**Long-range autonomous underwater vehicle**

**Who and why**
- Our research group runs its own coastal ocean surveys. We need an untethered, propeller-driven vehicle that works for weeks without a ship.
- We build and maintain it ourselves and change instruments between missions.

**Volume and cost**
- 6 a year.
- A premium product: losing one costs more than building it well, but money spent on tooling must be justified.

**Performance**
- Depth 300 m (30 bar).
- 1,000 km at 1 m/s with instruments drawing 8 W.
- Three weeks at 0.5 m/s with instruments drawing 1 W.
- Hold 20° of pitch, up or down, at 0.5 m/s.
- Drift neutrally buoyant, without propulsion, where seawater density varies by 8 kg/m³.
- Recharge within 36 hours without opening any dry compartment.

**Size and handling**
- At most 2.6 m long and 110 kg in air.
- Launched by a small davit; stored in a cradle.
- Steering surfaces take an accidental 100 N sideways at the tip.

**At the surface**
- Satellite messaging, satellite positioning and short-range radio.
- Satellite antenna at least 300 mm above the vehicle's back.
- Whatever carries the antennas stands 200 N sideways, 400 mm above the back, from breaking seas.

**Instruments it must carry**
- Velocity log: 120 mm head, 158 mm long, 2.3 kg, looking straight down, four beams 25° off vertical.
- Two sondes, 50 mm diameter, 180 mm long, about 0.95 kg each.
- Fluorometer, oxygen sensor, light sensor (facing up), compass and acoustic modem, each under 0.5 kg.

**Environment**
- Salt water for weeks; decks in the sun at 55 °C.

**Safety**
- It returns to the surface by itself after a leak, a software hang or loss of main power.

**Design reasoning**

**What the brief fixes first**

The vehicle must be neutral, so its mass equals the water it displaces: 110 kg allows about 107 L. At 300 m the sea presses with 3 MPa. Energy is the harder limit. 1,000 km at 1 m/s takes 278 hours, and every watt counts for all of them.

I start with a streamlined body 305 mm in diameter and 2,300 mm long. Made dry from end to end it would displace about 121 L and need 124 kg to sink, which is over the limit. So only the middle is a pressure hull, 950 mm over its heads with 810 mm exposed, and nose and tail flood. That also puts the instruments in the water, where the group can change them without breaking a main seal.

**The dry hull**

The tube is 6061-T6 aluminium, turned from 310 x 286 mm extrusion to 305 mm outside. At the seal bores, 290 mm across, 7.5 mm of wall is left: 3 × 152.5 / 7.5 = 61 MPa, against a yield near 275 MPa. Buckling comes first: taken as 7.5 mm thick over the whole 950 mm, the hull would collapse at about 5.6 MPa by Windenburg's formula, against the sea's 3. The end load is π × 152.5² × 3 = 219 kN. It passes straight from closure to tube over their faces, so the radial screws only hold them together. Each closure has a 22 mm head and two O-rings. A plain, freely supported plate of 129 mm radius would see 1.24 × 3 × (129/22)² = 128 MPa. The aft head's 52 mm centre bore can nearly double that at its edge, close to yield, as can the eye bolt's hole in the fore head, and the 37 mm knuckle gives only some relief. Both heads must be worked out with all their holes, and thickened if they fall short, before each hull gets a pressure test.

Five lithium-ion packs fill the bore below the electronics, three over two. 5 × 14.4 V × 50 Ah gives 3.6 kWh.

**Turning a propeller without a leak**

A shaft seal is the simple choice. At half speed, though, the propeller needs only about 0.07 N m at 150 rpm, or 1.1 W, and a seal dragging 0.05 N m would take another 0.8 W. It would also wear for weeks with the electronics behind it. I use a magnetic coupling through a closed cup of PPS-GF40 with a 3 mm wall and a 5 mm floor. The floor is worse loaded, at 0.75 × 3 × (20/5)² = 36 MPa. Moulded, this plastic breaks near 190 MPa; turned stock may be weaker, so its supplier must give the figure. The cup doesn't conduct, so the turning field makes no eddy currents in it.

The 250 mm propeller is estimated to need 0.28 N m at 300 rpm for 8 N at 1 m/s, an optimistic 91% efficiency. A frameless motor rated at 0.4 N m, 0.6 N m peak, drives it without gears. The coupling slips at about 3 N m. The wet shaft is a laminate tube with titanium journals in three ball bearings with acetal races and glass balls, which run in seawater.

**Pitch, depth and steering**

At 0.5 m/s two fins of 12,500 mm² each together give about 2.6 N at a lift coefficient of 0.8, a metre behind mid-hull: 2.6 N m. With the centre of mass an estimated 10 mm below the centre of buoyancy, holding 20° takes 101.3 × 9.81 × 0.010 × sin 20° = 3.4 N m. Elevators alone fall short, so the battery moves ±30 mm on two rails. The packs alone shift the vehicle's centre by 22.25 × 30 / 101.3 = 6.6 mm, which is good for about 33°.

The battery then pulls about 175 N along the M12 screw, friction included, which takes about 0.27 N m. The gearmotor gives 0.6 N m. The thread locks itself, so holding pitch costs no power.

For drift, 8 kg/m³ on 98.8 L is 0.77 L. Planing on the fins needs speed, so a pump moves oil between a reservoir in the hull and a bladder in the flooded tail. A 125 mm bore and 74 mm stroke give 0.91 L. At 30 bar and 0.06 mL a turn the pump needs 0.029 N m and is rated at 0.05 N m. If the piston lands with the return valve open at depth, the reservoir sees the full 30 bar: π × 62.5² × 3 = 36.8 kN, or 4.6 kN on each of eight M6 screws. The same push bends the 8 mm bulkhead that it is screwed to: roughly 210 MPa in a plain plate held at the screws, which its holes can double, past yield. The bulkhead must be made thicker there, and that joint needs a pressure test too.

Rudders and elevators cross at one station, where the propeller shaft also passes. Each pair of titanium stocks therefore joins in a yoke that goes round the shaft. Water loads at 1 m/s stay under 0.3 N m. The 100 N knock, 30 mm behind the axis at the tip, makes 3 N m, which is the actuator's rating; at the trailing edge it makes 5 N m, which the locked worm must hold; I have yet to ask its maker whether it does. It also bends the stock: the far bush reacts with 134 N, and at the yoke's shoulder 134 × 111 / 98 = 152 MPa, under grade 2's 275 MPa. The cross-drilled ends, in yoke and fin, may see more, so a sample must take the knock.

**The antennas**

A raked mast carries radio, strobe and satellite antenna. Its spar must pass radio waves, because the dipole stands inside it, so it is a phenolic laminate tube, 20 mm outside and 10 mm inside. 200 N acts 392 mm along the spar above its foot: 78 N m on 736 mm³, or 106 MPa. That is high for this family of material. Only a glass-cloth grade is worth trying, and I want a bend test before building. The spar ends 296 mm above the foot, short of the load, so the clear window and its glued joints carry about 17 N m; they must be calculated and included in that test. The foot stands through the fairing on an acetal frame, so the plastic shell needn't carry this load.

**Making six a year**

Hull, closures, motor parts and journals are turned. The lathe takes 650 mm, so each closure carries 85 mm of the outer hull and the tube is 640 mm. Frames and bulkheads are laser-cut plate, drilled in jigs. Fins, propeller blades and the mast's foot and head are printed in resin, which gives curved shapes without moulds. The foot is solid, so it traps no air.

The two large fairings are the exception: rotomoulded HDPE, 7 mm thick. Turning them from solid wastes most of the billet, and hand lay-up costs labour on every vehicle. The moulds pay back slowly at this volume. A moulded inside is no fit, so the seats are bored afterwards, and frames and foam stand 2.5 mm clear of the shell.

HDPE moves. From cone to seam the tail is 889 mm, and 30 K of sun adds about 3 mm, so I leave 5 mm ahead of the hub. The fins have 0.8 mm of play over their bushes for 0.5 mm of growth.

**Leads and service**

The chassis bolts to the aft closure. The tube slides over it, and acetal runners guide the free end. The front closure's leads part at one harness plug and fold with 200 mm of slack, so a hand can reach it. A loop follows the battery. Two coaxial lines and the strobe's pair climb the mast through hybrid connectors. Oil runs in 6 mm tube.

The flooded ends go on last: frames and foam on four studs, then plugs, then fairings. Taking off the nose fairing exposes instruments and charging socket. The log hangs under a deck with its face flush in a 144 mm window, which leaves room around its beams. The compass sits far forward, 570 mm from the battery's steel and current.

**Check against the brief**

- Length: met, 2,300 mm. Mass: met, 101.3 kg for 98.8 L; the slings must also lift some 24 kg of water until nose and tail drain.
- 300 m: to be tested, with the stresses above.
- 1,000 km at 1 m/s: missed. 8.8 W at the shaft plus 8 W of instruments gives 3,600 / 16.8 = 214 h, or 770 km, before motor losses and the computer. The spare mass would buy about 115 mm more hull and a quarter more battery, still not enough. The packs need 3.5 Ah cells in place of 2.2 Ah ones of the same size: 3.6 × 3.5 / 2.2 = 5.7 kWh, which leaves 3.8 W for motor losses and the computer. But the propeller's 91% is optimistic: at 75% the shaft takes 10.7 W and leaves 1.9 W, too little. So half of that longer hull must come too, with an eighth more battery: 6.4 kWh leaves over 4 W, to be tested. The tube then outgrows the lathe and must be turned outside. The packs' 450 Ah take a 15 A charge line, and their weight more foam.
- Three weeks at 0.5 m/s: 504 h allows 7.1 W. Shaft and instruments take 2.1 W, leaving 5 W for losses and electronics. To be tested.
- 20° pitch: 33° calculated; to be tested, since it rests on the 10 mm.
- Density range: 0.91 L against 0.77 L. The other 0.14 L must cover hull and foam squeezing at depth. At the surface in the lightest water it can lift the satellite antenna clear, but not all of the radio dipole; to be tested. Short-range radio is missed there until reservoir and bladder hold more oil; how much, and the room for it, must be worked out.
- Recharge: met, 250 Ah at 10 A is 25 h plus the final taper, with the hull shut. The larger packs' 450 Ah at 15 A take 30 h plus taper.
- Antenna height: met, 366 mm to its base. Messaging, positioning and, except in the lightest water, radio: fitted, to be tested. Mast load and fin knock: to be tested.
- Instruments: met, all eight have a mount and a port.
- 55 °C deck: clearances cover the calculated growth; to be tested. Lithium-ion cells must not be charged above about 45 °C, so a way to keep the hull cooler while it charges on deck must be worked out.
- Return to the surface: a separately powered board burns a wire and drops 1 kg of steel, which gives back about 0.9 kg. With the bladder empty and 0.2 L of water aboard, only about 0.2 kg is left, and nothing in the lightest water, so an abort must fill the bladder too. Once the wire has burnt, the emergency board feeds the pump's driver from its own battery. The driver takes that feed as its order to pump, so it needs neither the main battery nor the computer. Five minutes at 20 W take 1.7 of the 35 Wh. Then 0.9 + 0.45 (full bladder) − 0.2 (leak) − 0.4 (lightest water) leaves 0.75 kg. To be tested, also with a leak and a dead main battery together.
- Davit and cradle: launch and storage are to be tested, with two slings round the tube. Recovery in waves: missed. There is no tow point, and the lifting eye takes only the bare hull, so in waves the crew must reach overboard to sling some 125 kg, which can crush or drown someone. The tube needs a lifting bail that a pole can hook from the deck, and the nose a tow point. The bail must be worked out for 134 kg, which is the 110 kg limit with its water, and for the snatch of the waves. It must fold back under way, or its drag cuts the range.
- Weeks in salt water: to be tested; zinc anodes sit on both closures and on the actuator plate.
- Six a year, and cost: not costed. The moulds aren't justified yet: their price must be set against hand lay-up before they are ordered.

The 10 mm of stability is small. Propeller torque alone heels the vehicle by 0.28 / 9.9, about 1.6°. I accept that for easy pitching.

The model that follows doesn't have these changes yet. Its release waits for the new cells and longer hull, the extra oil, the thicker aft bulkhead, and the lifting and tow points. Together they must stay within 110 kg: the hull and its added cells take about 4.4 of the 8.7 kg to spare, so the rest must be added up first.

design.py (build123d, millimetres) builds the pieces and their assembly, and ends with product, the parts list, where each made piece names the folder of its shop programs. Its other words: bodies: what moves as one, the first standing still; joins: how the copies of a body hold; joints: a tree, each at 0 in the pose drawn; after: joints that move first; holds_by: the pair that keeps a setting, or hand, or load; stops: copies that meet at the end of a range; loops: pins that close a linkage; couples: gears, screws, belts and cables; cables: drawn only; order: each copy with the way it comes from, and how far; show: about six seconds of the product at work; stands: false if it is held, hung or bolted down; comes_out: pulls right out; yearly: how many are made in a year; spec: the ratings, loads, sizes and flows of such a product; drives: what moves each axis; balances: it walks, flies, swims or balances. Part 1 of 4:

FILE: design.py
"""Long-range autonomous underwater vehicle: flooded nose, pressure hull, flooded tail.

Pieces are built about their own origins and placed in the vehicle's frame: stations along x from the tail tip, y and z from the hull's axis,
+y to port. The assembly then turns the vehicle to its heading.
"""

import functools
import math
from typing import NamedTuple

from build123d import *


# ---------------------------------------------------------------- body
LENGTH, HULL_R, HEADING = 2300, 152.5, 90
AFT_SEAM, FORE_SEAM, CONE_SEAM = 970, 1780, 460
TIP_R = 6  # the tail's curve ends on this radius
NOSE_FULLNESS = 2.2  # exponent of the nose's superellipse
WALL, WALL_GAP = 7, 2.5  # the fairings as moulded, and the room that frames and foam leave for their scatter
SKIN = 5  # what is left where a fairing is bored to its seat
SEAM_SCREWS, SEAM_SCREW_IN, SEAM_CHAMFER = 8, 35, 1.5
VENT_D, NOSE_VENTS = 6, (1890, 2020, 2120)  # along the crown, so that the flooded bays keep no air
TAIL_VENTS, CONE_VENT = (505, 900), 440
CONE_SCREWS, CONE_SCREW_X = 6, 476

# ---------------------------------------------------------------- pressure hull
RING_L = 85  # the lathe takes 650, so each closure carries this much of the yellow hull, with a seam and screws
SPIGOT_L, REGISTER_L, HEAD_OUT, HEAD_T = 40, 45, 70, 22
TUBE_L = FORE_SEAM - AFT_SEAM - 2 * RING_L
PIPE_D, PIPE_BORE = 310, 286  # extruded tube, as bought; its bore may be 3 out
SEAL_R, SEAL_L = 145, 64  # H8/f7 seal bore, which also takes the aft bulkhead
MOUTH_R, MOUTH_L = 145.8, 15  # wider than the O-rings, so that the screw holes can't cut them
CLOSURE_BORE_R, RELIEF_R, HEAD_FLAT_R, KNUCKLE_R = 129, 141, 100, 37
RELIEF = (6, 76)  # the lightening recess
MAIN_CORD, GROOVE_W, GROOVE_DEPTH, MAIN_GROOVES = 3.53, 4.7, 2.8, (104, 113)
TUBE_SCREWS, TUBE_SCREW_IN = 6, 11
PORT_R, PORT_D, PORT_PITCH = 78, 11.11, 1.27  # 7/16-20 UNF
PORT_SEAT, OIL_SEAT = (12.45, 2.4), (11.1, 1.6)  # O-ring cavities of SAE J1926-1 and ISO 6149-1 M10x1, bored straight instead of at 12 degrees
AFT_PORTS = {"mast": -15, "rudder": 15, "elevator": -75, "burn wire": 105, "oil": 180}
FORE_PORTS = {"log": 15, "light": -15, "nitrate": 75, "CTD": -75, "fluorometer": 105, "oxygen": -105, "compass": 165, "modem": -165}
AFT_ANODE, FORE_ANODE, PLATE_ANODE, RELIEF_VALVE, DEPTH_PORT = (75, 20), (0, 44), (0, -60), (0, -44), (-40, 22)
CHARGE_PORT, VACUUM_PORT = (-44, -10), (44, -10)  # reached with the nose fairing off
AFT_FACE, FORE_FACE = AFT_SEAM - HEAD_OUT, FORE_SEAM + HEAD_OUT
SOCKET_L, PLUG_L, PLUG_R, PLUG_NOSE = 26, 32, 7.75, 9

# ---------------------------------------------------------------- propulsion
MOTOR_X = AFT_FACE + HEAD_T
HATCH_R = 26  # the closure's centre bore pilots the motor and the barrier
STATOR_R, STATOR_BORE_R, STACK_X, STACK_L, COIL_L, SLOTS, POLES = 35, 25.5, 11, 18, 5, 18, 16
ROTOR_BORE_R, AIR_GAP = 20, 0.6
HOUSING_R, HOUSING_L, HOUSING_FLANGE_R, CAP_T = 43, 42, 53, 8
MOTOR_BEARINGS, WAVE_H, LEAD_R = (-6, 39), 1.4, 27
MOTOR_FLAT = (-36, -26, 4.2)  # from, to, height over the axis
MAGNET_X, MAGNET_L = 860, 15  # slips at about 3 N m
DRY_HUB_R, DRY_HUB_L, DRY_MAGNET_R = 15, 37, 19.25
BARRIER_BORE_R, BARRIER_R, BARRIER_L, BARRIER_FLANGE_R, BARRIER_FLANGE_T = 20, 23, 48, 44, 8
BARRIER_GROOVE = (3, 2.7, 24.45)  # from, width, root radius
WET_MAGNET_R, KEEPER_BORE_R, KEEPER_R, WET_ROTOR_R = 23.8, 28, 30.5, 33
SHAFT_R, SHAFT_WALL, SHAFT_ENDS, BOND = 6, 2, (120, 841), 0.05
JOURNAL_R, WET_SEAT_R, WET_W = 7.49, 16, 9  # 6002
WET_BEARINGS = (825, 601, 86)
CLIP_GROOVE_R, CLIP_GROOVE_W = 16.85, 1.3  # DIN 472, 32
SHAFT_GROOVE_R, SHAFT_GROOVE_W = 7.15, 1.1  # DIN 471, 15
HUB_X, HUB_L, HUB_BORE_R, BLADE_X, DRIVE_PIN_X = 32, 44, 5, 55, 69
PROP_R, PROP_PITCH, SHANK_R, BLADE_PIN_R = 125, 245, 5, 12.5  # about 8 N and 0.28 N m at 300 rpm and 1 m/s
BLADE_ROWS = ((21, 10, 10), (32, 21, 7.5), (50, 30, 5), (75, 33, 3.8), (100, 28, 2.8), (117, 19, 2.2), (PROP_R, 10, 1.6))  # radius, chord, thickness

# ---------------------------------------------------------------- fins and their linkage
FIN_X, FIN_TIP, FIN_ROOT, FIN_TRAIL, FIN_ANGLE = 370, 290, 88, 50, 15
ROOT_CHORD, TIP_CHORD = 84, 40
ROOT_T, TIP_T = 19, 7
AXIS_Z = FIN_TIP  # the lower rudder reaches the floor
CONE_X = 81  # 5 ahead of the hub, for the plastic tail grows 3 in the sun
CONE_BORE_R, CONE_FLOOR_X, CONE_SPIGOT_R, CONE_SPIGOT_L = 65, 315, 88, 30
STOCK_R, TENON_R, STOCK_STEP, STOCK_END, BUSH_TOP, BUSH_L = 6, 4, 122, 142, 86.5, 15
FIN_PIN_Z, FIN_PIN_D, FIN_PIN_L = 130, 4, 16
FIN_PLAY = 0.8  # over each bush, for the plastic cone grows 0.5 a side on a deck at 55 C
YOKE_T, YOKE_IN, YOKE_OUT, YOKE_TENON_R, ARM, ARM_ANGLE = 16, 20, 32, 5, 42, 45
ACTUATOR_X, ACTUATOR_Z, ACTUATOR_H, PLATE_T = 536, 44, 34, 6
LINK_L, LINK_T, CRANK_T, CRANK_PIN_D = ACTUATOR_X - FIN_X, 4, 8, 3
PLATE_X = CONE_SEAM + CONE_SPIGOT_L

# ---------------------------------------------------------------- mast
MAST_X, MAST_Z, RAKE = 812, 178, 17  # where the spar leaves the foot
MAST_CHORD, MAST_T, MAST_LEAD = 68, 24, 25
BLADE_H, WINDOW_H, COLLAR_H, HEAD_H, HEAD_CHORD = 295, 42, 6, 54, 56
SPAR_R, SPAR_WALL, SPAR_BELOW, STROBE_R = 10, 5, 34, 8  # 110 MPa under a wave's 80 N m
FOOT_BACK, FOOT_FRONT, FOOT_HALF, FOOT_BASE_Z, FOOT_SCREW_Y = -45, 86, 36, 136, 22
FOOT_BOSS_R, FOOT_LAND_Z = 6.5, 134  # the foot stands on the mast frame, through the fairing
DORSAL_X = MAST_X + FOOT_BACK
DORSAL_L = 248  # the ridge's last, flat 20 is left off for the printer
DORSAL_ROWS = ((0, 178, 13, 36), (-45, 174, 13, 35), (-90, 167, 12, 32), (-150, 154, 10, 27), (-200, 137, 8, 21), (-DORSAL_L, 115.5, 7, 14))  # x, ridge, half width there and at the base
BEACON_X, BEACON_Z, BEACON_R, BEACON_L = -48, 170, 13, 76
WHIP_L, WHIP_RAKE, WHIP_TIP_R = 185, 23, 2

# ---------------------------------------------------------------- flooded frames
STUD_R, FRAME_T, SPACER_R, SPACER_WALL = 78, 15, 7, 2.5
SHORT_SPACER, TAIL_SPACER, NOSE_SPACER = 70, 200, 150
TAIL_FRAMES = (AFT_FACE - SHORT_SPACER - FRAME_T, AFT_FACE - SHORT_SPACER - TAIL_SPACER - 2 * FRAME_T)
NOSE_FRAMES = (FORE_FACE + SHORT_SPACER, FORE_FACE + SHORT_SPACER + NOSE_SPACER + FRAME_T, FORE_FACE + 2 * SHORT_SPACER + NOSE_SPACER + 2 * FRAME_T)
FOAM_LAND, FOAM_PLAY, NOSE_FOAM_FLOOR = 4, 0.5, 34
TAIL_FOAM_T, NOSE_FOAM_T, SHORT_FOAM_T = 66.5, 74.5, SHORT_SPACER - FOAM_PLAY
CAGE_Z, CAGE_R, CAGE_WALL, CAGE_END = -64, 47, 2.4, 4
DROP_X, DROP_TOP, DROP_R, DROP_H, HANGER_T, HANGER_W, HANGER_L, HANGER_H = 562, -45, 24, 70, 3, 80, 58, 30
DROP_WINDOW_R = 36  # lets the weight tumble out, and a key and fingers reach the release
STEM_R, STEM_TIP_R, STEM_L, RELEASE_PIN_R, RELEASE_PIN_Z, RELEASE_STROKE = 6, 4.5, 19, 2.5, 13, 20
RELEASE_SCREWS = ((-7, 29), (7, -29))
TRIM_R, TRIM_L, TRIMS = 22, 20, 2  # on each lower spacer behind the hull, which takes three, as do those ahead of it
LOG_X, DECK_Z, DECK_T, DECK_W = NOSE_FRAMES[0] + FRAME_T + NOSE_SPACER / 2, 20, 12, 88
LOG_WINDOW_R = 72  # leaves 15 degrees clear round each beam
SONDE_Y, SONDE_R, SONDE_X, SONDE_L = 74, 25, 1985, 180
INTAKE_X, INTAKE_Y, INTAKE_R = 2260, -66, 4  # where the CTD's tube ends in the skin
CLAMP_R, CLAMP_T, CLAMP_LUG, CLAMP_EAR = 33, 15, 46, 46
PUCK_X, PUCK_Z, MODEM_Z, MODEM_X, LIGHT_X = 1886, -117, -58, 2132, 2203
LIGHT_Z, COMPASS_Z, LEAD_OFF = 64, -47, 13  # on the tip frame; their leads leave off centre, toward the axis
SIDE_LANE, LANE_D = (48, -37), 20  # passes a plug beside a lead
MAST_WINDOW, MAST_WINDOW_Z = (66, 48), 87

# ---------------------------------------------------------------- chassis and battery shifter
BULKHEAD_R, BULKHEAD_T, RAIL_L, RAIL_R, RAIL_Y, RAIL_Z = 143.5, 8, 534, 8, 98, 55
AFT_BULKHEAD = AFT_SEAM + RING_L + SPIGOT_L
BAY_X = AFT_BULKHEAD + BULKHEAD_T
FORE_BULKHEAD = BAY_X + RAIL_L
BATTERY_X, SHIFT = BAY_X + RAIL_L / 2, 30
PACK_L, PACK_W, PACK_H, PACK_CORNER = 426, 76, 70, 9
PACKS = ((-79, -3), (0, -3), (79, -3), (-39.5, -76), (39.5, -76))
END_R, END_TOP, END_T, END_POCKET = 138, 72, 12, 4
END_X = PACK_L / 2 - END_POCKET
TIES, TIE_R = ((-100, -62), (100, -62), (-52, 48), (52, 48)), 5
LOOP_Y, LOOP_Z, LOOP_X, GROMMET_HOLE = 33, 52, 1469, 16  # bush and grommet pass the battery lead's XT30 plug
SCREW_Z, SCREW_D, SCREW_LEAD, SCREW_THREAD = 52, 12, 1.75, (-110, -16)
BLOCK_X = FORE_BULKHEAD + BULKHEAD_T
BLOCK_R, BLOCK_L, BLOCK_SEAT, MOTOR_POST, MOTOR_PLATE_T = 28, 20, 2, 30, 4
SCREW_FLAT = (25, 35, 2.5)  # from, to, height over the axis
BUFFERS, BUFFER_H, LIMIT = ((-120, -25), (120, -25)), 15, (73, 54)
WAY_W, WAY_H, WAY_Z, WAY_LINING = 78, 20, 114, 1  # the harness slot in both bulkheads
TRAY_Z, TRAY_T, TRAY_W, TRAY_LIP, TRAY_TAB, TRAY_TAB_W = 80, 2, 196, 14, 22, 120
STANDOFF_L, BOARD_T, BOARD_EDGE, PACK_BOARD_GAP = 10, 1.6, 5, 3
BOARD_Z = TRAY_Z + STANDOFF_L
MODULES = {"satellite": (-78, 0), "radio": (78, 0), "harness": (0, -15), "reserve": (0, -78)}
PROBE_Z, PROBE_T, PROBE_W, PROBE_H = -121, 6, 40, 12  # its contacts reach the chassis' rim: 0.2 L wets them, and the drop weight gives back 0.9 kg
LIMBER_W, LIMBER_Z = 16, -126  # lets bilge water through the aft bulkhead
RUNNERS, RUNNER_T, RUNNER_L, RUNNER_FOOT, RUNNER_SCREWS = 4, 15, 47, 102, (110, 123)
SHOE_R, SHOE_L, RUNNER_LAND, RUNNER_TAPER = 141, 9, 27, 7

# ---------------------------------------------------------------- buoyancy engine
TANK_Z, TANK_BORE_R, TANK_WALL, TANK_HEAD, TANK_FLANGE_R, TANK_FLANGE_T = -45, 62.5, 4, 10, 79, 8
STROKE, PISTON_L, PISTON_GROOVE = 74, 31, 6  # 0.91 L
TANK_L = TANK_HEAD + STROKE + PISTON_L
TANK_PORT = (-40, -20)
MANIFOLD_Z, MANIFOLD_T, MANIFOLD_W, MANIFOLD_H = 60, 30, 80, 50
GALLERY_X, GALLERY_Z, PUMP_Y, UNIT_BOLT = -15, 8, 19, 14.5
FILL_PORTS = ((9, GALLERY_Z), (-9, -GALLERY_Z))  # to bleed and to fill, reached through the aft bulkhead
PUMP_L, VALVE_L, SEAL_POCKET = 92, 52, (4.5, 1.15)

# ---------------------------------------------------------------- boards: size, places on the tray, sockets
BOARDS = {
    "brushless": ((70, 70), ((1170, 42), (1170, -42)), {"supply": (24, 14), "control": (24, -10), "motor": (-24, 12), "hall": (-24, -10), "reserve": (0, 26)}),
    "actuator": ((100, 70), ((1265, 42),), {"supply": (41, 14), "control": (41, -10), "rudder": (-41, 12), "elevator": (-41, -12), "shifter": (22, 27), "valve": (-24, 27), "level": (-20, -27), "aft limit": (0, 27), "fore limit": (20, -27)}),
    "emergency": ((100, 70), ((1265, -42),), {"reserve": (40, 12), "control": (40, -10), "burn wire": (-40, 0), "pump": (-40, 22), "aft leak": (-30, -27), "fore leak": (10, -27)}),
    "power": ((120, 150), ((1390, 0),), {"battery": (40, LOOP_Y), "propeller": (-48, 45), "pump": (-48, -45), "actuator": (-48, 0), "main": (48, -35), "charge": (50, -17)}),
    "main": ((120, 150), ((1548, 0),), {
        "power": (-52, -35), "propeller": (-52, 50), "pump": (-52, -56), "actuator": (-52, 20), "emergency": (-52, -8),
        "log": (36, 63), "light": (36, 45), "nitrate": (36, 27), "CTD": (36, 9), "fluorometer": (36, -9), "oxygen": (36, -27), "modem": (36, -45), "depth": (36, -63),
        "satellite": (-25, -67), "radio": (-25, 67), "compass": (0, 67), "strobe": (0, -67)}),
}
PACK_BOARD, PACK_BOARD_Z, PACK_BOARD_OUT, PACK_BOARD_SCREWS = (184, 52), -40, -LOOP_Y, ((-47, -20), (47, -20), (-84, -58), (84, -58), (0, -60))

# ---------------------------------------------------------------- ISO metric fasteners
PITCH = {3: 0.5, 4: 0.7, 5: 0.8, 6: 1, 8: 1.25, 10: 1.5, 12: 1.75}
CLEARANCE = {3: 3.4, 4: 4.5, 5: 5.5, 6: 6.6, 8: 9}
CAP_HEAD = {3: (5.5, 2.5), 4: (7, 3), 5: (8.5, 4), 6: (10, 5), 8: (13, 6)}  # diameter, key
SUNK_HEAD, SUNK_KEY = 2.24, {3: 2, 4: 2.5, 5: 3}

FWD, AFT, PORT, STBD, UP, DOWN = (Vector(v) for v in ((1, 0, 0), (-1, 0, 0), (0, 1, 0), (0, -1, 0), (0, 0, 1), (0, 0, -1)))
SPAR_WAY = UP.rotate(Axis.Y, -RAKE)
STANDING = (Align.CENTER, Align.CENTER, Align.MIN)
HANGING = (Align.CENTER, Align.CENTER, Align.MAX)


# ================================================================ lines of the body
def tail_r(x, inset=0):
    """A cubic: tangent to the hull at the seam, with no curvature left at the tip."""
    t = (AFT_SEAM - x) / AFT_SEAM
    return HULL_R - (HULL_R - TIP_R) * (3 * t**2 - t**3) / 2 - inset * math.hypot(1, tail_slope(x))


def tail_slope(x):
    t = (AFT_SEAM - x) / AFT_SEAM
    return (HULL_R - TIP_R) * (6 * t - 3 * t**2) / 2 / AFT_SEAM


def tail_line(start, end, origin, inset=0):
    return [(x - origin, tail_r(x, inset)) for x in (start + (end - start) * k / 8 for k in range(9))]


def nose_r(x, inset=0):
    """A superellipse from the forward seam to the tip."""
    bare = lambda s: HULL_R * (1 - ((s - FORE_SEAM) / (LENGTH - FORE_SEAM)) ** NOSE_FULLNESS) ** (1 / NOSE_FULLNESS)
    return bare(x) - inset * math.hypot(1, (bare(x + 0.01) - bare(x)) / 0.01)


def nose_line(inset=0):
    """From the seam to the inlet at the tip, measured from the seam."""
    a, power, line = LENGTH - FORE_SEAM, 2 / NOSE_FULLNESS, []
    for turn in (math.radians(k * 5.5) for k in range(1, 17)):
        u, v = math.sin(turn) ** power, math.cos(turn) ** power
        normal = Vector(u ** (NOSE_FULLNESS - 1) / a, v ** (NOSE_FULLNESS - 1) / HULL_R).normalized()
        line.append((a * u - inset * normal.X, HULL_R * v - inset * normal.Y))
    return [(0, HULL_R - inset), *line]


def polar(r, angle):
    """y and z at an angle from the top toward port."""
    return r * math.sin(math.radians(angle)), r * math.cos(math.radians(angle))


def ring(r, count, first=0):
    return [polar(r, first + 360 * k / count) for k in range(count)]


def on(x, spots):
    return [Vector(x, y, z) for y, z in spots]


def radial(x, r, count, first=0, lean=0):
    """Points round a body, each with the way in; lean is the surface's slope."""
    return [(Vector(x, *polar(r, a)), Vector(lean, *polar(-1, a)).normalized()) for a in (first + 360 * k / count for k in range(count))]


def both(y, z):
    return [(-y, z), (y, z)]


# ================================================================ sketches
def outline(*corners):
    """A closed profile; a corner's third figure is a chamfer, or a radius if negative."""
    with BuildSketch() as profile:
        Polygon(*(c[:2] for c in corners), align=None)
        for x, y, edge in (c for c in corners if len(c) == 3):
            corner = profile.vertices().sort_by_distance((x, y, 0))[0]
            chamfer(corner, edge) if edge > 0 else fillet(corner, -edge)
    return profile.sketch


def stepped(*steps, bore=0):
    """The half section of a round part from (from, to, radius) steps."""
    return outline((steps[0][0], bore), *(p for a, b, r in steps for p in ((a, r), (b, r))), (steps[-1][1], bore))


def sleeve(inner, outer, length, edge=0.3):
    return outline((0, inner, edge), (0, outer, edge), (length, outer, edge), (length, inner, edge))


def foil(chord, thick, lead, edge=1.6):
    """A symmetric four-digit section with a blunt trailing edge; its nose lies at x = lead."""
    half = lambda s: 5 * (thick - 0.3 * edge) * (0.2969 * s**0.5 - 0.126 * s - 0.3516 * s**2 + 0.2843 * s**3 - 0.1036 * s**4) + edge / 2 * s
    side = [(lead - chord * s, half(s)) for s in (1, 0.8, 0.6, 0.45, 0.3, 0.18, 0.09, 0.035, 0.008)]
    with BuildSketch() as section:
        with BuildLine():
            Spline(*side, (lead, 0), *((x, -y) for x, y in reversed(side)))
            Line((lead - chord, -edge / 2), (lead - chord, edge / 2))
        make_face()
    return section.sketch


# ================================================================ holes
class Bore(NamedTuple):
    """One hole: its mouth, its way, its drill and the depth of the full diameter, and what follows the drill."""

    at: Vector
    along: Vector
    d: float
    depth: float
    tap: float = 0
    tap_depth: float = 0
    pitch: float = 0
    sink: float = 0
    ream: bool = False
    flat: bool = False


def ways(points, along):
    return [(Vector(p), along) for p in points] if along else points


def drilled(points, along, d, depth, **more):
    return [Bore(p, way, d, depth, **more) for p, way in ways(points, along)]


def reamed(points, along, d, depth):
    return drilled(points, along, d, depth, ream=True)


def clear(points, along, size, depth, sunk=False):
    return drilled(points, along, CLEARANCE[size], depth + 1, sink=SUNK_HEAD * size if sunk else 0)


def tapped(points, along, size, depth, pitch=None):
    """depth is the thread's; the drill goes two and a half pitches further."""
    pitch = pitch or PITCH[size]
    return drilled(points, along, round((size - pitch) * 20) / 20, depth + 2.5 * pitch, tap=size, tap_depth=depth, pitch=pitch)


def tapped_through(points, along, size, thick, pitch=None):
    return tapped(points, along, size, thick + 2 * (pitch or PITCH[size]), pitch)


def tapped_into_bore(points, along, size, wall):
    """For a set screw: the drill stops inside the bore."""
    return [h._replace(depth=h.tap_depth + 0.5) for h in tapped(points, along, size, wall + 2 * PITCH[size] + 0.5)]


def o_ring_seats(ports, seat):
    return drilled([(h.at, h.along) for h in ports], None, *seat)


def drill(*groups):
    """Takes holes out of the part that is being built."""
    tools = []
    for h in (h for group in groups for h in group):
        r, lead = h.d / 2, min(h.d / 2, 2) if h.d < 20 else h.d / 2
        mouth = [(-lead, h.tap / 2), (h.tap_depth, h.tap / 2), (h.tap_depth, r)] if h.tap else [(-lead, r)]
        if h.sink:
            mouth = [(-1, h.sink / 2 + 1), (h.sink / 2 - r, r)]
        tip = h.depth + (0 if h.flat else r * math.tan(math.radians(31)))
        section = Face(Wire.make_polygon([(mouth[0][0], 0), *mouth, (h.depth, r), (tip, 0)]))
        tools.append(pointing(h.at, h.along) * Solid.revolve(section, 360, Axis.X))
    add(tools, mode=Mode.SUBTRACT)


def pointing(point, way, up=None):
    """The place that turns a piece's +x along way."""
    way = Vector(way).normalized()
    up = up or (UP if abs(way.Z) < 0.7 else FWD)
    return Plane(point, x_dir=way, z_dir=up - way * up.dot(way)).location


def every(holes):
    return [h for group in holes.values() for h in group]


STUDS = ring(STUD_R, 4, 45)
CHASSIS_SCREWS, PROBE_SCREWS = ring(136.5, 6, 30), both(15, 0)
BARRIER_SCREWS, CAGE_SCREWS, MOTOR_SCREWS, CAP_SCREWS = ring(37, 6), ring(54, 4), ring(48, 4, 45), ring(39, 4, 45)
CARRIER_SCREWS, PLATE_SCREWS, HANGER_SCREWS = ring(24, 3), ring(77, 4, 45), both(31, DROP_TOP - 17)
ACTUATOR_SCREWS = [*both(12, 54), *both(12, 70)]
BLOCK_SCREWS, NUT_SCREWS, GEARMOTOR_SCREWS = ring(21, 4, 45), both(14, 0), ring(11, 4)
TANK_SCREWS, MANIFOLD_SCREWS, LEVEL_SCREWS = ring(72.5, 8, 22.5), both(25, -18), both(13, 0)
TAB_SCREWS, MODULE_SCREWS = both(48, TRAY_Z + 13), both(16, 0)
DECK_SCREWS, LOG_SCREWS, SENSOR_SCREWS = both(30, DECK_Z + DECK_T / 2), ring(32, 4, 45), both(11, 0)
CLAMP_SCREWS = ((-38, 10), (-38, -10))
UNIT_SCREWS = ((-UNIT_BOLT, UNIT_BOLT), (UNIT_BOLT, -UNIT_BOLT))
OIL_PORT = polar(PORT_R, AFT_PORTS["oil"])


def about(centre, spots):
    return [(centre[0] + y, centre[1] + z) for y, z in spots]


def turned(spots):
    """The same places in a piece that faces aft."""
    return [(-y, z) for y, z in spots]


def shifted(holes, x=0, deeper=0):
    """The same mouths in another piece: moved along x, and further along their way."""
    return [(h.at + FWD * x + h.along * deeper, h.along) for h in holes]


# ================================================================ fairings
def hooped(line):
    """A round body about x, lofted through (station, radius) hoops that start clear of its holes."""
    with BuildPart() as body:
        for x, r in line:
            with BuildSketch(Plane((x, 0, 0), x_dir=(0, *polar(1, 105)), z_dir=FWD)):
                Circle(r)
        loft()
    return body.part


def tail_body(start, end, origin, inset=0):
    return hooped(tail_line(start, end, origin, inset))


def vents(stations, origin, radius, depth):
    return drilled([(x - origin, 0, radius(x)) for x in stations], DOWN, VENT_D, depth + 3)


def bore_out(seat):
    """Takes a turned seat, given as (x, radius) points, out of the fairing that is being built."""
    revolve(Rot(15, 0, 0) * outline((seat[0][0], 0), *seat, (seat[-1][0], 0)), Axis.X, mode=Mode.SUBTRACT)


# The inside of a moulded shell is no fit, so each seat is bored, from the fairing's end inward
SEAT_R, SEAT_L, RING_RUN_OUT = HULL_R - SKIN, REGISTER_L + 2, 16
RING_TAPER = [(x, round(tail_r(CONE_SEAM + x, SKIN), 1)) for x in (0, CONE_SPIGOT_L)]
RING_SEAT = [*RING_TAPER, (CONE_SPIGOT_L + RING_RUN_OUT, RING_TAPER[1][1])]
TAIL_SEAT, NOSE_SEAT = [(AFT_SEAM - CONE_SEAM - x, SEAT_R) for x in (0, SEAT_L)], [(x, SEAT_R) for x in (0, SEAT_L)]

FOOT_SCREW_X, DORSAL_SCREW_X = (x + FRAME_T / 2 for x in TAIL_FRAMES)
FOOT_BOSSES = on(FOOT_SCREW_X, both(FOOT_SCREW_Y, FOOT_LAND_Z + 5))  # on their axes, which are raked as the spar is
TAIL_FAIRING_HOLES = {
    "seam": clear(radial(AFT_SEAM - SEAM_SCREW_IN - CONE_SEAM, tail_r(AFT_SEAM - SEAM_SCREW_IN), SEAM_SCREWS), None, 5, SKIN, sunk=True),
    "cone": clear(radial(CONE_SCREW_X - CONE_SEAM, tail_r(CONE_SCREW_X), CONE_SCREWS, 30, tail_slope(CONE_SCREW_X)), None, 5, SKIN, sunk=True),
    "foot": drilled([p + AFT * CONE_SEAM + SPAR_WAY * 10 for p in FOOT_BOSSES], -SPAR_WAY, 2 * FOOT_BOSS_R + 1, WALL + 8),
    "dorsal": tapped_through([(DORSAL_SCREW_X - CONE_SEAM, 0, tail_r(DORSAL_SCREW_X))], DOWN, 4, WALL),
    "spar": drilled([Vector(MAST_X - CONE_SEAM, 0, MAST_Z) - SPAR_WAY * 27], -SPAR_WAY, 2 * SPAR_R + 2, WALL + 11),
    "flood": drilled([(x - CONE_SEAM, 0, -tail_r(x + 9)) for x in (660, 720, 780, 865)], UP, 16, WALL + 4),
    "vents": vents(TAIL_VENTS, CONE_SEAM, tail_r, WALL),
}


def make_tail_fairing():
    with BuildPart() as fairing:
        add(tail_body(CONE_SEAM, AFT_SEAM, CONE_SEAM))
        add(tail_body(CONE_SEAM - 1, AFT_SEAM + 1, CONE_SEAM, WALL), mode=Mode.SUBTRACT)
        bore_out(RING_SEAT)
        bore_out(TAIL_SEAT)
        with Locations((DROP_X - CONE_SEAM, 0, -HULL_R)):
            Cylinder(DROP_WINDOW_R, HULL_R / 2, align=STANDING, mode=Mode.SUBTRACT)
        drill(*TAIL_FAIRING_HOLES.values())
    return fairing.part


NOSE_FAIRING_HOLES = {
    "seam": clear(radial(SEAM_SCREW_IN, nose_r(FORE_SEAM + SEAM_SCREW_IN), SEAM_SCREWS, 22.5), None, 5, SKIN, sunk=True),
    "light": drilled([(LIGHT_X - FORE_SEAM, 0, nose_r(LIGHT_X - 17))], DOWN, 32, 28, flat=True),
    "inlet": drilled([(LENGTH - FORE_SEAM, 0, 0)], AFT, 20, WALL + 4),  # washes the oxygen sensor
    "intake": drilled([(INTAKE_X + 9 - FORE_SEAM, INTAKE_Y, 0)], AFT, 2 * INTAKE_R + 4, 36, flat=True),
    "windows": drilled([(x - FORE_SEAM, 0, -nose_r(x - 26)) for x in (PUCK_X, MODEM_X)], UP, 50, 28, flat=True),
    "vents": vents(NOSE_VENTS, FORE_SEAM, nose_r, WALL),
}


def make_nose_fairing():
    with BuildPart() as fairing:
        add(hooped(nose_line()))
        add(hooped(nose_line(WALL)), mode=Mode.SUBTRACT)
        bore_out(NOSE_SEAT)
        with Locations((LOG_X - FORE_SEAM, 0, -HULL_R)):
            Cylinder(LOG_WINDOW_R, HULL_R / 2, align=STANDING, mode=Mode.SUBTRACT)  # the velocity log's window
        drill(*NOSE_FAIRING_HOLES.values())
    return fairing.part


TAIL_RING_HOLES = clear(shifted(TAIL_FAIRING_HOLES["cone"], deeper=SKIN), None, 5, 14)


def make_tail_ring():
    """Wedges in the fairing's small end and gives the tail cone a straight bore"""
    bore = CONE_SPIGOT_R + 0.1
    with BuildPart() as wedge:
        revolve(outline((0, bore, 1), *((x, r - 0.2, 0.5) for x, r in RING_TAPER), (CONE_SPIGOT_L, bore, 0.5)), Axis.X)
        drill(TAIL_RING_HOLES)
    return wedge.part


CONE_SCREW_DEPTH = (tail_r(CONE_SCREW_X) - CONE_SPIGOT_R) * math.hypot(1, tail_slope(CONE_SCREW_X))
TAIL_CONE_HOLES = {
    "fairing": tapped(shifted(TAIL_FAIRING_HOLES["cone"], CONE_SEAM - CONE_X, CONE_SCREW_DEPTH), None, 5, 15),
    "plate": tapped(on(PLATE_X - CONE_X, PLATE_SCREWS), AFT, 5, 16),
    "bushes": drilled(radial(FIN_X - CONE_X, BUSH_TOP + 0.5, 4), None, 2 * STOCK_R + 2, BUSH_L + 1, ream=True, sink=2 * STOCK_R + 6),
    "stocks": drilled(radial(FIN_X - CONE_X, BUSH_TOP - BUSH_L, 4), None, 2 * STOCK_R + 0.6, 9),  # leaves a shoulder under each bush
    "vent": vents([CONE_VENT], CONE_X, tail_r, tail_r(CONE_VENT) - CONE_BORE_R),
}
CONE_SEAT, CONE_THROAT = WET_BEARINGS[2] - CONE_X, 185


def make_tail_cone():
    """Carries the four fin stocks and the last wet bearing."""
    seam, end, floor, seat = CONE_SEAM - CONE_X, PLATE_X - CONE_X, CONE_FLOOR_X - CONE_X, CONE_SEAT + WET_W
    with BuildPart() as cone:
        add(tail_body(CONE_X, CONE_SEAM, CONE_X))
        revolve(outline((seam, 0), (seam, CONE_SPIGOT_R), (end, CONE_SPIGOT_R, 1), (end, 0)), Axis.X)
        revolve(outline(
            (0, 0), (0, WET_SEAT_R + 0.5), (0.5, WET_SEAT_R), (seat, WET_SEAT_R), (seat, 12.5), (CONE_THROAT, 12.5), (CONE_THROAT, 25), (floor - 14, 25), (floor, CONE_BORE_R),
            (end - 1, CONE_BORE_R), (end, CONE_BORE_R + 1), (end, 0)), Axis.X, mode=Mode.SUBTRACT)
        revolve(stepped((CONE_SEAT - CLIP_GROOVE_W, CONE_SEAT, CLIP_GROOVE_R)), Axis.X, mode=Mode.SUBTRACT)
        for holes in TAIL_CONE_HOLES.values():
            drill(holes)
    return cone.part


FIN_HOLES = {
    "stock": drilled([(0, 0, BUSH_TOP + FIN_PLAY)], UP, 2 * STOCK_R + 0.1, STOCK_STEP - BUSH_TOP - FIN_PLAY + 0.7) + drilled([(0, 0, STOCK_STEP)], UP, 2 * TENON_R + 0.1, STOCK_END - STOCK_STEP + 1),
    "pin": reamed([(0, FIN_PIN_L / 2 + 0.5, FIN_PIN_Z)], STBD, FIN_PIN_D, FIN_PIN_L + 4),
}


def make_fin():
    """Its stock's axis is z, measured from the hull's axis; the trailing edge stands square to the hull."""
    below = 16  # the loft starts under the sloping root
    grown = 1 + below / (FIN_TIP - FIN_ROOT)
    chord, thick = TIP_CHORD + (ROOT_CHORD - TIP_CHORD) * grown, TIP_T + (ROOT_T - TIP_T) * grown
    with BuildPart() as fin:
        loft([Pos(0, 0, FIN_ROOT - below) * foil(chord, thick, chord - FIN_TRAIL), Pos(0, 0, FIN_TIP) * foil(TIP_CHORD, TIP_T, TIP_CHORD - FIN_TRAIL)], ruled=True)
        split(bisect_by=Plane((0, 0, FIN_ROOT), z_dir=(-tail_slope(FIN_X), 0, 1)), keep=Keep.TOP)
        with Locations((0, 0, BUSH_TOP + FIN_PLAY)):
            Cylinder(STOCK_R + 2, 6, align=STANDING)  # bears on the bush
        drill(FIN_HOLES["stock"][:1])
        drill(FIN_HOLES["stock"][1:])
        drill(FIN_HOLES["pin"])
    return fin.part


# ================================================================ mast; its pieces have their origin on the spar's axis
def raked(height):
    return SPAR_WAY * (height / SPAR_WAY.Z)


def spar_hole(low, high, radius=SPAR_R):
    with BuildPart() as hole:
        with Locations(Plane(raked(low), z_dir=SPAR_WAY)):
            Cylinder(radius + 0.15, (high - low) / SPAR_WAY.Z, align=STANDING)
    return hole.part


MAST_DOWEL = Vector(-20, 0, 0)  # clocks the blade on the foot
DORSAL_DOWEL_Z = 160
FOOT_SEAT_Z, FOOT_WASHER = 152, 1
FOOT_HOLES = {
    "screws": clear(on(FOOT_SCREW_X - MAST_X, both(FOOT_SCREW_Y, FOOT_SEAT_Z - MAST_Z)), DOWN, 5, FOOT_SEAT_Z - FOOT_LAND_Z),
    "heads": drilled(on(FOOT_SCREW_X - MAST_X, both(FOOT_SCREW_Y, 0)), DOWN, 10.6, MAST_Z - FOOT_SEAT_Z, flat=True),
    "dowels": drilled([MAST_DOWEL], -SPAR_WAY, 4.1, 10) + drilled([(FOOT_BACK, 0, DORSAL_DOWEL_Z - MAST_Z)], FWD, 4.1, 10),
}


def foot_plan(half, front, nose):
    with BuildSketch() as plan:
        with BuildLine():
            EllipticalCenterArc((front - nose, 0), nose, half, start_angle=-90, arc_size=180)
            Polyline((front - nose, half), (FOOT_BACK, half), (FOOT_BACK, -half), (front - nose, -half))
        make_face()
    return plan.sketch


def make_mast_foot():
    with BuildPart() as foot:
        loft([Pos(0, 0, FOOT_BASE_Z - MAST_Z) * foot_plan(FOOT_HALF, FOOT_FRONT, 80), foot_plan(MAST_T / 2 + 1, MAST_LEAD + 1, 21)], ruled=True)
        add(Pos(0, 0, -MAST_Z) * tail_body(700, 940, MAST_X, -0.1), mode=Mode.SUBTRACT)
        with Locations(*(Plane(p - (MAST_X, 0, MAST_Z), z_dir=SPAR_WAY) for p in FOOT_BOSSES)):
            Cylinder(FOOT_BOSS_R, 18)
        split(bisect_by=Plane.XY.offset(FOOT_LAND_Z - MAST_Z), keep=Keep.TOP)
        add(spar_hole(-50, 5), mode=Mode.SUBTRACT)
        drill(FOOT_HOLES["heads"])
        drill(FOOT_HOLES["screws"], FOOT_HOLES["dowels"])
    return foot.part


def make_mast_blade():
    with BuildPart() as blade:
        extrude(foil(MAST_CHORD, MAST_T, MAST_LEAD, 2.4), BLADE_H / SPAR_WAY.Z, dir=SPAR_WAY)
        add(spar_hole(-5, BLADE_H + 5), mode=Mode.SUBTRACT)
        drill(drilled([MAST_DOWEL], SPAR_WAY, 4.2, 12))
    return blade.part


def make_mast_window():
    """The clear band through which the strobe flashes."""
    with BuildPart() as window:
        extrude(foil(MAST_CHORD, MAST_T, MAST_LEAD, 2.4), WINDOW_H / SPAR_WAY.Z, dir=SPAR_WAY)
        add(spar_hole(-5, WINDOW_H + 5, STROBE_R), mode=Mode.SUBTRACT)
    return window.part


def make_mast_head():
    """Radome of the satellite antenna."""
    with BuildPart() as head:
        extrude(foil(MAST_CHORD + 3, MAST_T + 2, MAST_LEAD + 1, 3), COLLAR_H / SPAR_WAY.Z, dir=SPAR_WAY)
        extrude(Pos(raked(COLLAR_H)) * foil(HEAD_CHORD, MAST_T - 3, MAST_LEAD - 7, 2.4), HEAD_H / SPAR_WAY.Z, dir=SPAR_WAY)
        add(spar_hole(-5, 44, STROBE_R), mode=Mode.SUBTRACT)
    return head.part


SPAR_L = round(SPAR_BELOW + BLADE_H / SPAR_WAY.Z - 12)


def make_mast_spar():
    with BuildPart() as spar:
        revolve(stepped((0, SPAR_L, SPAR_R), bore=SPAR_R - SPAR_WALL), Axis.X)
    return spar.part


DORSAL_SEAT_Z, BEACON_SEAT_Z = 138, 150
BEACON_SCREWS = (-20, 20)
DORSAL_HOLES = {
    "screw": clear([(DORSAL_SCREW_X - DORSAL_X, 0, DORSAL_SEAT_Z)], DOWN, 4, 18),
    "beacon": clear([(BEACON_X + x, 0, BEACON_SEAT_Z) for x in BEACON_SCREWS], UP, 3, 10),
    "heads": drilled([(DORSAL_SCREW_X - DORSAL_X, 0, DORSAL_SEAT_Z + 17)], DOWN, 8, 17, flat=True) + drilled([(BEACON_X + x, 0, BEACON_SEAT_Z - 15) for x in BEACON_SCREWS], UP, 6.5, 15, flat=True),
    "dowel": drilled([(0, 0, DORSAL_DOWEL_Z)], AFT, 4.2, 7),
}


def make_dorsal_fairing():
    """The ridge behind the mast, with a bed for the beacon; its origin is on the hull's axis, under its front face."""
    drop = MAST_Z - FOOT_BASE_Z
    with BuildPart() as dorsal:
        loft([Plane.YZ.offset(x) * outline((-base, z - drop), (base, z - drop), (top, z, -5), (-top, z, -5)) for x, z, top, base in DORSAL_ROWS])
        add(tail_body(470, 800, DORSAL_X, -0.1), mode=Mode.SUBTRACT)
        with Locations((BEACON_X, 0, BEACON_Z)):
            Cylinder(BEACON_R + 0.1, BEACON_L + 1, rotation=(0, 90, 0), mode=Mode.SUBTRACT)
        with Locations((BEACON_X, 0, BEACON_Z - 6)):
            Box(BEACON_L + 1, 2 * FOOT_HALF, 20, align=STANDING, mode=Mode.SUBTRACT)
        drill(DORSAL_HOLES["heads"])
        drill(DORSAL_HOLES["screw"], DORSAL_HOLES["beacon"], DORSAL_HOLES["dowel"])
    return dorsal.part


# ================================================================ pressure hull
TUBE_HOLES = clear([p for x in (TUBE_SCREW_IN, TUBE_L - TUBE_SCREW_IN) for p in radial(x, HULL_R, TUBE_SCREWS, 30)], None, 5, 8, sunk=True)


def make_hull_tube():
    end = [(SEAL_L + 2, PIPE_BORE / 2), (SEAL_L, SEAL_R), (MOUTH_L + 3, SEAL_R), (MOUTH_L, MOUTH_R), (0, MOUTH_R, 0.5), (0, HULL_R, 0.3)]  # a 15 degree lead-in for the O-rings
    with BuildPart() as tube:
        revolve(outline(*end, *((TUBE_L - x, *rest) for x, *rest in reversed(end))), Axis.X)
        drill(TUBE_HOLES)
    return tube.part


def closure_section(hatch):
    """From the fairing's seam, +x into the hull: head, register for the fairing, painted ring, spigot."""
    end, spigot, register, floor = RING_L + SPIGOT_L, SEAL_R - 0.05, SEAT_R - 0.3, HEAD_T - HEAD_OUT
    aft, fore = RELIEF
    grooves = [p for x in MAIN_GROOVES for p in ((x, spigot), (x, SEAL_R - GROOVE_DEPTH), (x + GROOVE_W, SEAL_R - GROOVE_DEPTH), (x + GROOVE_W, spigot))]
    centre = [(floor, hatch, 0.5), (-HEAD_OUT, hatch, 1)] if hatch else [(floor, 0), (-HEAD_OUT, 0)]
    return outline(
        (-HEAD_OUT, HEAD_FLAT_R, -20), (-REGISTER_L, register, -4), (0, register), (0, HULL_R, SEAM_CHAMFER), (RING_L, HULL_R, 0.3),
        (RING_L, MOUTH_R - 0.05), (RING_L + MOUTH_L - 1, MOUTH_R - 0.05), (RING_L + MOUTH_L + 2, spigot), *grooves,
        (end - 3, spigot), (end, spigot - 1), (end, CLOSURE_BORE_R, 1), (fore, CLOSURE_BORE_R), (fore, RELIEF_R), (aft, RELIEF_R), (aft, CLOSURE_BORE_R),
        (floor, CLOSURE_BORE_R, -KNUCKLE_R), *centre)


def closure_holes(first, outer, anode, inner=()):
    """outer and inner: the ports, by the face that their fittings seal on."""
    ports = tapped_through(on(-HEAD_OUT, outer), FWD, PORT_D, HEAD_T, PORT_PITCH) + tapped_through(on(HEAD_T - HEAD_OUT, inner), AFT, PORT_D, HEAD_T, PORT_PITCH)
    return {
        "fairing": tapped(radial(-SEAM_SCREW_IN, SEAT_R - 0.3, SEAM_SCREWS, first), None, 5, 12.8),
        "tube": tapped(radial(RING_L + TUBE_SCREW_IN, MOUTH_R - 0.05, TUBE_SCREWS, 30), None, 5, 10.6),
        "studs": tapped(on(-HEAD_OUT, STUDS), FWD, 8, 14),
        "seats": o_ring_seats(ports, PORT_SEAT),
        "ports": ports,
        "anode": tapped(on(-HEAD_OUT, [anode]), FWD, 6, 12),
    }


AFT_CLOSURE_HOLES = closure_holes(0, [polar(PORT_R, a) for a in AFT_PORTS.values()], AFT_ANODE) | {
    "barrier": tapped(on(-HEAD_OUT, BARRIER_SCREWS + CAGE_SCREWS), FWD, 4, 11.5),
    "motor": tapped(on(HEAD_T - HEAD_OUT, MOTOR_SCREWS), AFT, 4, 11.5),
    "chassis": tapped(on(RING_L + SPIGOT_L, CHASSIS_SCREWS), AFT, 5, 13.5),
}
FORE_CLOSURE_HOLES = closure_holes(22.5, [*(polar(PORT_R, -a) for a in FORE_PORTS.values()), RELIEF_VALVE, *turned([CHARGE_PORT, VACUUM_PORT])], FORE_ANODE, turned([DEPTH_PORT])) | {
    "eye": tapped([(-HEAD_OUT, 0, 0)], FWD, 8, 14.5),
}


def make_aft_closure():
    with BuildPart() as closure:
        revolve(closure_section(HATCH_R), Axis.X)
        for holes in AFT_CLOSURE_HOLES.values():
            drill(holes)
    return closure.part


def make_fore_closure():
    with BuildPart() as closure:
        revolve(closure_section(0), Axis.X)
        for holes in FORE_CLOSURE_HOLES.values():
            drill(holes)
    return closure.part


# ================================================================ propeller motor, from the aft closure's inner face
MOTOR_HOUSING_HOLES = {
    "flange": clear(on(6, MOTOR_SCREWS), AFT, 4, 6),
    "cap": tapped(on(HOUSING_L, CAP_SCREWS), AFT, 4, 10),
}


def make_motor_housing():
    pilot, seat, back = HATCH_R - 0.015, STATOR_R + 0.025, MOTOR_BEARINGS[0] - WAVE_H
    with BuildPart() as housing:
        revolve(outline(
            (-10, 11.5), (-10, pilot, 0.5), (0, pilot), (0, HOUSING_FLANGE_R, 0.5), (6, HOUSING_FLANGE_R, 0.5), (6, HOUSING_R), (HOUSING_L, HOUSING_R, 0.5),
            (HOUSING_L, seat, 0.5), (STACK_X, seat), (STACK_X, STATOR_R - 1), (3, STATOR_R - 1), (3, 14, 0.5), (back, 14), (back, 11.5)), Axis.X)  # 6001, H7
        drill(*MOTOR_HOUSING_HOLES.values())
    return housing.part


MOTOR_CAP_HOLES = {
    "screws": clear(on(CAP_T, CAP_SCREWS), AFT, 4, CAP_T),
    "leads": drilled([(CAP_T, 0, LEAD_R)], AFT, 8, CAP_T + 4),
}


def make_motor_cap():
    with BuildPart() as cap:
        revolve(outline((-3, 14, 0.5), (-3, STATOR_R, 0.5), (0, STATOR_R), (0, HOUSING_R, 0.3), (CAP_T, HOUSING_R, 0.5), (CAP_T, 11.5), (5, 11.5), (5, 14)), Axis.X)  # 6001, H7
        drill(*MOTOR_CAP_HOLES.values())
    return cap.part


def make_motor_shaft():
    aft, fore = MOTOR_BEARINGS
    tip, hub, rotor, seat = MAGNET_X + 2 - MOTOR_X, MAGNET_X + DRY_HUB_L - MOTOR_X, STACK_X - 2, ROTOR_BORE_R - 0.025
    start, end, height = MOTOR_FLAT
    with BuildPart() as shaft:
        revolve(outline(
            (tip, 0), (tip, 4.99, 0.5), (hub, 4.99), (hub, 5.9, 0.3), (aft - 1.5, 5.9), (aft - 1, 6.005), (aft + 8, 6.005), (aft + 8, 8), (rotor - 3, 8), (rotor - 3, 22, 0.3), (rotor, 22, 0.3),
            (rotor, seat), (rotor + STACK_L + 4, seat, 0.5), (rotor + STACK_L + 4, 8), (fore, 8), (fore, 6.005), (fore + 8, 6.005, 0.5), (fore + 8, 0)), Axis.X)
        with Locations(((start + end) / 2, 0, height)):
            Box(end - start, 12, 3, align=STANDING, mode=Mode.SUBTRACT)  # flat for the hub's set screw
    return shaft.part


# ================================================================ magnetic coupling and wet shaft
DRY_HUB_HOLES = tapped_into_bore([(DRY_HUB_L - 6, 0, DRY_MAGNET_R - 1)], DOWN, 5, DRY_MAGNET_R - 5.5)


def make_dry_hub():
    """Backs the inner magnet ring."""
    seat = DRY_HUB_R - 0.03
    with BuildPart() as hub:
        revolve(outline((0, 5), (0, seat, 0.5), (MAGNET_L, seat), (MAGNET_L, DRY_MAGNET_R - 1, 0.3), (DRY_HUB_L, DRY_MAGNET_R - 1, 0.5), (DRY_HUB_L, 5, 0.5)), Axis.X)
        drill(DRY_HUB_HOLES)
    return hub.part


BARRIER_HOLES = clear(on(-BARRIER_FLANGE_T, BARRIER_SCREWS), FWD, 4, BARRIER_FLANGE_T)


def make_barrier():
    """The cup between the two magnet rings; the sea presses it onto the closure."""
    pilot, (groove, wide, root) = HATCH_R - 0.04, BARRIER_GROOVE
    with BuildPart() as barrier:
        revolve(outline(
            (-BARRIER_L, 0), (-BARRIER_L, BARRIER_R, -3), (-BARRIER_FLANGE_T, BARRIER_R, -1), (-BARRIER_FLANGE_T, BARRIER_FLANGE_R, 0.5), (0, BARRIER_FLANGE_R, 0.3), (0, pilot),
            (groove, pilot), (groove, root), (groove + wide, root), (groove + wide, pilot), (10, pilot, 0.8), (10, BARRIER_BORE_R, 0.5),
            (5 - BARRIER_L, BARRIER_BORE_R, -1), (5 - BARRIER_L, 0)), Axis.X)
        drill(BARRIER_HOLES)
    return barrier.part


WET_ROTOR_X = WET_BEARINGS[0]


def make_wet_rotor():
    """Cup for the outer magnets and first journal, from its bearing's aft face."""
    magnets, socket = MAGNET_X - WET_ROTOR_X, SHAFT_ENDS[1] - WET_ROTOR_X
    rim, floor = magnets + MAGNET_L + 3, magnets - 10
    with BuildPart() as rotor:
        revolve(outline(
            (-9, SHAFT_R + BOND, 0.3), (-9, JOURNAL_R, 0.5), (-SHAFT_GROOVE_W, JOURNAL_R), (-SHAFT_GROOVE_W, SHAFT_GROOVE_R), (0, SHAFT_GROOVE_R), (0, JOURNAL_R),
            (WET_W, JOURNAL_R), (WET_W, 9.5), (floor - 4, 9.5, -1), (floor - 4, WET_ROTOR_R, 1), (rim, WET_ROTOR_R, 0.3), (rim, KEEPER_R + BOND, 0.5),
            (magnets, KEEPER_R + BOND), (magnets, 25), (floor, 25), (floor, 0), (socket, 0), (socket, SHAFT_R + BOND)), Axis.X)
    return rotor.part


def make_keeper():
    """Steel ring that closes the outer magnets' flux."""
    with BuildPart() as keeper:
        revolve(sleeve(KEEPER_BORE_R + 0.03, KEEPER_R, MAGNET_L, 0.4), Axis.X)
    return keeper.part


COUPLING_CAGE_HOLES = {
    "flange": clear(on(-6, CAGE_SCREWS), FWD, 4, 6),
    "flood": drilled(radial(-30, BARRIER_FLANGE_R + 5, 4, 45), None, 16, 8),
}
CAGE_SEAT = WET_BEARINGS[0] - AFT_FACE


def make_coupling_cage():
    """Pilots on the barrier's flange and carries the thrust bearing."""
    bore, wall, end, groove = BARRIER_FLANGE_R + 0.05, BARRIER_FLANGE_R + 5, CAGE_SEAT - 4, CAGE_SEAT - CLIP_GROOVE_W
    with BuildPart() as cage:
        revolve(outline(
            (end, WET_SEAT_R, 0.5), (end, 22, 0.5), (-64, 22), (-64, wall, 2), (-6, wall), (-6, 59, 0.5), (0, 59, 0.5), (0, bore, 0.5), (-58, bore, -2), (-58, 13.5),
            (CAGE_SEAT + WET_W, 13.5), (CAGE_SEAT + WET_W, WET_SEAT_R), (CAGE_SEAT, WET_SEAT_R), (CAGE_SEAT, CLIP_GROOVE_R), (groove, CLIP_GROOVE_R), (groove, WET_SEAT_R)), Axis.X)
        drill(*COUPLING_CAGE_HOLES.values())
    return cage.part

def make_drive_shaft():
    with BuildPart() as shaft:
        revolve(stepped((0, SHAFT_ENDS[1] - SHAFT_ENDS[0], SHAFT_R), bore=SHAFT_R - SHAFT_WALL), Axis.X)
    return shaft.part


MID_JOURNAL_L = 25


def make_mid_journal():
    with BuildPart() as journal:
        revolve(sleeve(SHAFT_R + BOND, JOURNAL_R, MID_JOURNAL_L, 0.4), Axis.X)
    return journal.part


AFT_JOURNAL_X = HUB_X - 6
AFT_JOURNAL_HOLES = {
    "spinner": tapped([(0, 0, 0)], FWD, 4, 10),
    "pin": reamed([(DRIVE_PIN_X - AFT_JOURNAL_X, HUB_BORE_R, 0)], STBD, 3, 12),
}


def make_aft_journal():
    """Socket for the tube, last journal, and seat of the propeller."""
    shoulder, socket, seat = HUB_X + HUB_L - AFT_JOURNAL_X, SHAFT_ENDS[0] - AFT_JOURNAL_X, HUB_BORE_R - 0.015
    with BuildPart() as journal:
        revolve(outline(
            (0, 0), (0, seat, 0.5), (shoulder, seat), (shoulder, JOURNAL_R, 0.5), (socket + 25, JOURNAL_R, 0.3), (socket + 25, SHAFT_R + BOND, 0.3),
            (socket, SHAFT_R + BOND), (socket, 0)), Axis.X)
        drill(*AFT_JOURNAL_HOLES.values())
    return journal.part


CARRIER_HOLES = clear(on(-4, CARRIER_SCREWS), FWD, 3, 4)
CARRIER_SEAT = WET_BEARINGS[1] - TAIL_FRAMES[1]


def make_bearing_carrier():
    """Floats in the aft frame until the shaft has aligned it."""
    groove, floor = CARRIER_SEAT - CLIP_GROOVE_W, CARRIER_SEAT + WET_W
    with BuildPart() as carrier:
        revolve(outline(
            (-4, WET_SEAT_R, 0.5), (-4, 28.5, 0.5), (0, 28.5), (0, 19.7), (FRAME_T - 1, 19.7, 0.5), (FRAME_T - 1, 13.5), (floor, 13.5), (floor, WET_SEAT_R),
            (CARRIER_SEAT, WET_SEAT_R), (CARRIER_SEAT, CLIP_GROOVE_R), (groove, CLIP_GROOVE_R), (groove, WET_SEAT_R)), Axis.X)
        drill(CARRIER_HOLES)
    return carrier.part


# ================================================================ propeller
HUB_HOLES = {
    "blades": reamed(radial(BLADE_X - HUB_X, tail_r(BLADE_X + SHANK_R), 2), None, 2 * SHANK_R, 17),
    "blade pins": reamed(on(HUB_L, ring(BLADE_PIN_R, 2)), AFT, 3, 28.4),
    "drive pin": reamed(radial(DRIVE_PIN_X - HUB_X, tail_r(DRIVE_PIN_X), 2, 90), None, 3, 20),
}


def make_hub():
    with BuildPart() as hub:
        revolve(Rot(-15, 0, 0) * outline((0, HUB_BORE_R), (0, tail_r(HUB_X)), (HUB_L, tail_r(HUB_X + HUB_L), 0.3), (HUB_L, HUB_BORE_R, 0.5)), Axis.X)
        for holes in HUB_HOLES.values():
            drill(holes)
    return hub.part


SPINNER_SEAT = 14


def make_spinner():
    with BuildPart() as spinner:
        revolve(outline(
            (0, 3.8), (0, TIP_R, -1.5), (HUB_X, tail_r(HUB_X)), (HUB_X, HUB_BORE_R + 0.05, 0.5), (HUB_X - 7, HUB_BORE_R + 0.05), (HUB_X - 7, CLEARANCE[4] / 2),
            (SPINNER_SEAT, CLEARANCE[4] / 2), (SPINNER_SEAT, 3.8)), Axis.X)
    return spinner.part


BLADE_HOLES = reamed([(SHANK_R, 0, BLADE_PIN_R)], AFT, 3, 12)


def make_blade():
    """Stands along z from the shaft's axis; each section is set at the helix angle of its radius."""
    helix = lambda r: math.degrees(math.atan(PROP_PITCH / (2 * math.pi * r)))
    root, shank = BLADE_ROWS[0][0], SHANK_R - 0.05
    with BuildPart() as blade:
        for r, chord, thick in BLADE_ROWS:
            with BuildSketch(Plane.XY.offset(r)):
                Ellipse(chord / 2, thick / 2 - 0.01, rotation=helix(r) + 90)
        loft()
        with Locations((0, 0, root)):
            Cylinder(shank, root - HUB_BORE_R - 1.5, align=HANGING)
        drill(BLADE_HOLES)
    return blade.part


# ================================================================ fin linkage
STOCK_HOLES = reamed([(FIN_PIN_Z - YOKE_IN, 0, TENON_R)], DOWN, FIN_PIN_D, 10) + tapped_through([((YOKE_OUT - YOKE_IN) / 2, YOKE_TENON_R, 0)], STBD, 4, 2 * YOKE_TENON_R)


def make_fin_stock():
    """Along x from its inner end; the yoke's screw stands square to the fin's pin."""
    bearing, shoulder, step, end = STOCK_R - 0.03, YOKE_OUT - YOKE_IN, STOCK_STEP - YOKE_IN, STOCK_END - YOKE_IN
    with BuildPart() as bar:
        revolve(Rot(45, 0, 0) * outline(
            (0, 0), (0, YOKE_TENON_R - 0.01, 0.5), (shoulder, YOKE_TENON_R - 0.01), (shoulder, bearing, 0.4), (step, bearing, 0.4), (step, TENON_R - 0.01), (end, TENON_R - 0.01, 0.5),
            (end, 0)), Axis.X)
        drill(STOCK_HOLES)
    return bar.part


# The stocks' screws lie along the hull, so that a key reaches them down the tail cone's bore; each yoke turns one of its two seats forward.
YOKE_SCREW_WAY, YOKE_SEAT, YOKE_SEAT_DEPTH = FWD.rotate(Axis.Z, -ARM_ANGLE), 8, 7
YOKE_SCREWS = [Vector(0, 0, side * (YOKE_IN + YOKE_OUT) / 2) for side in (1, -1)]
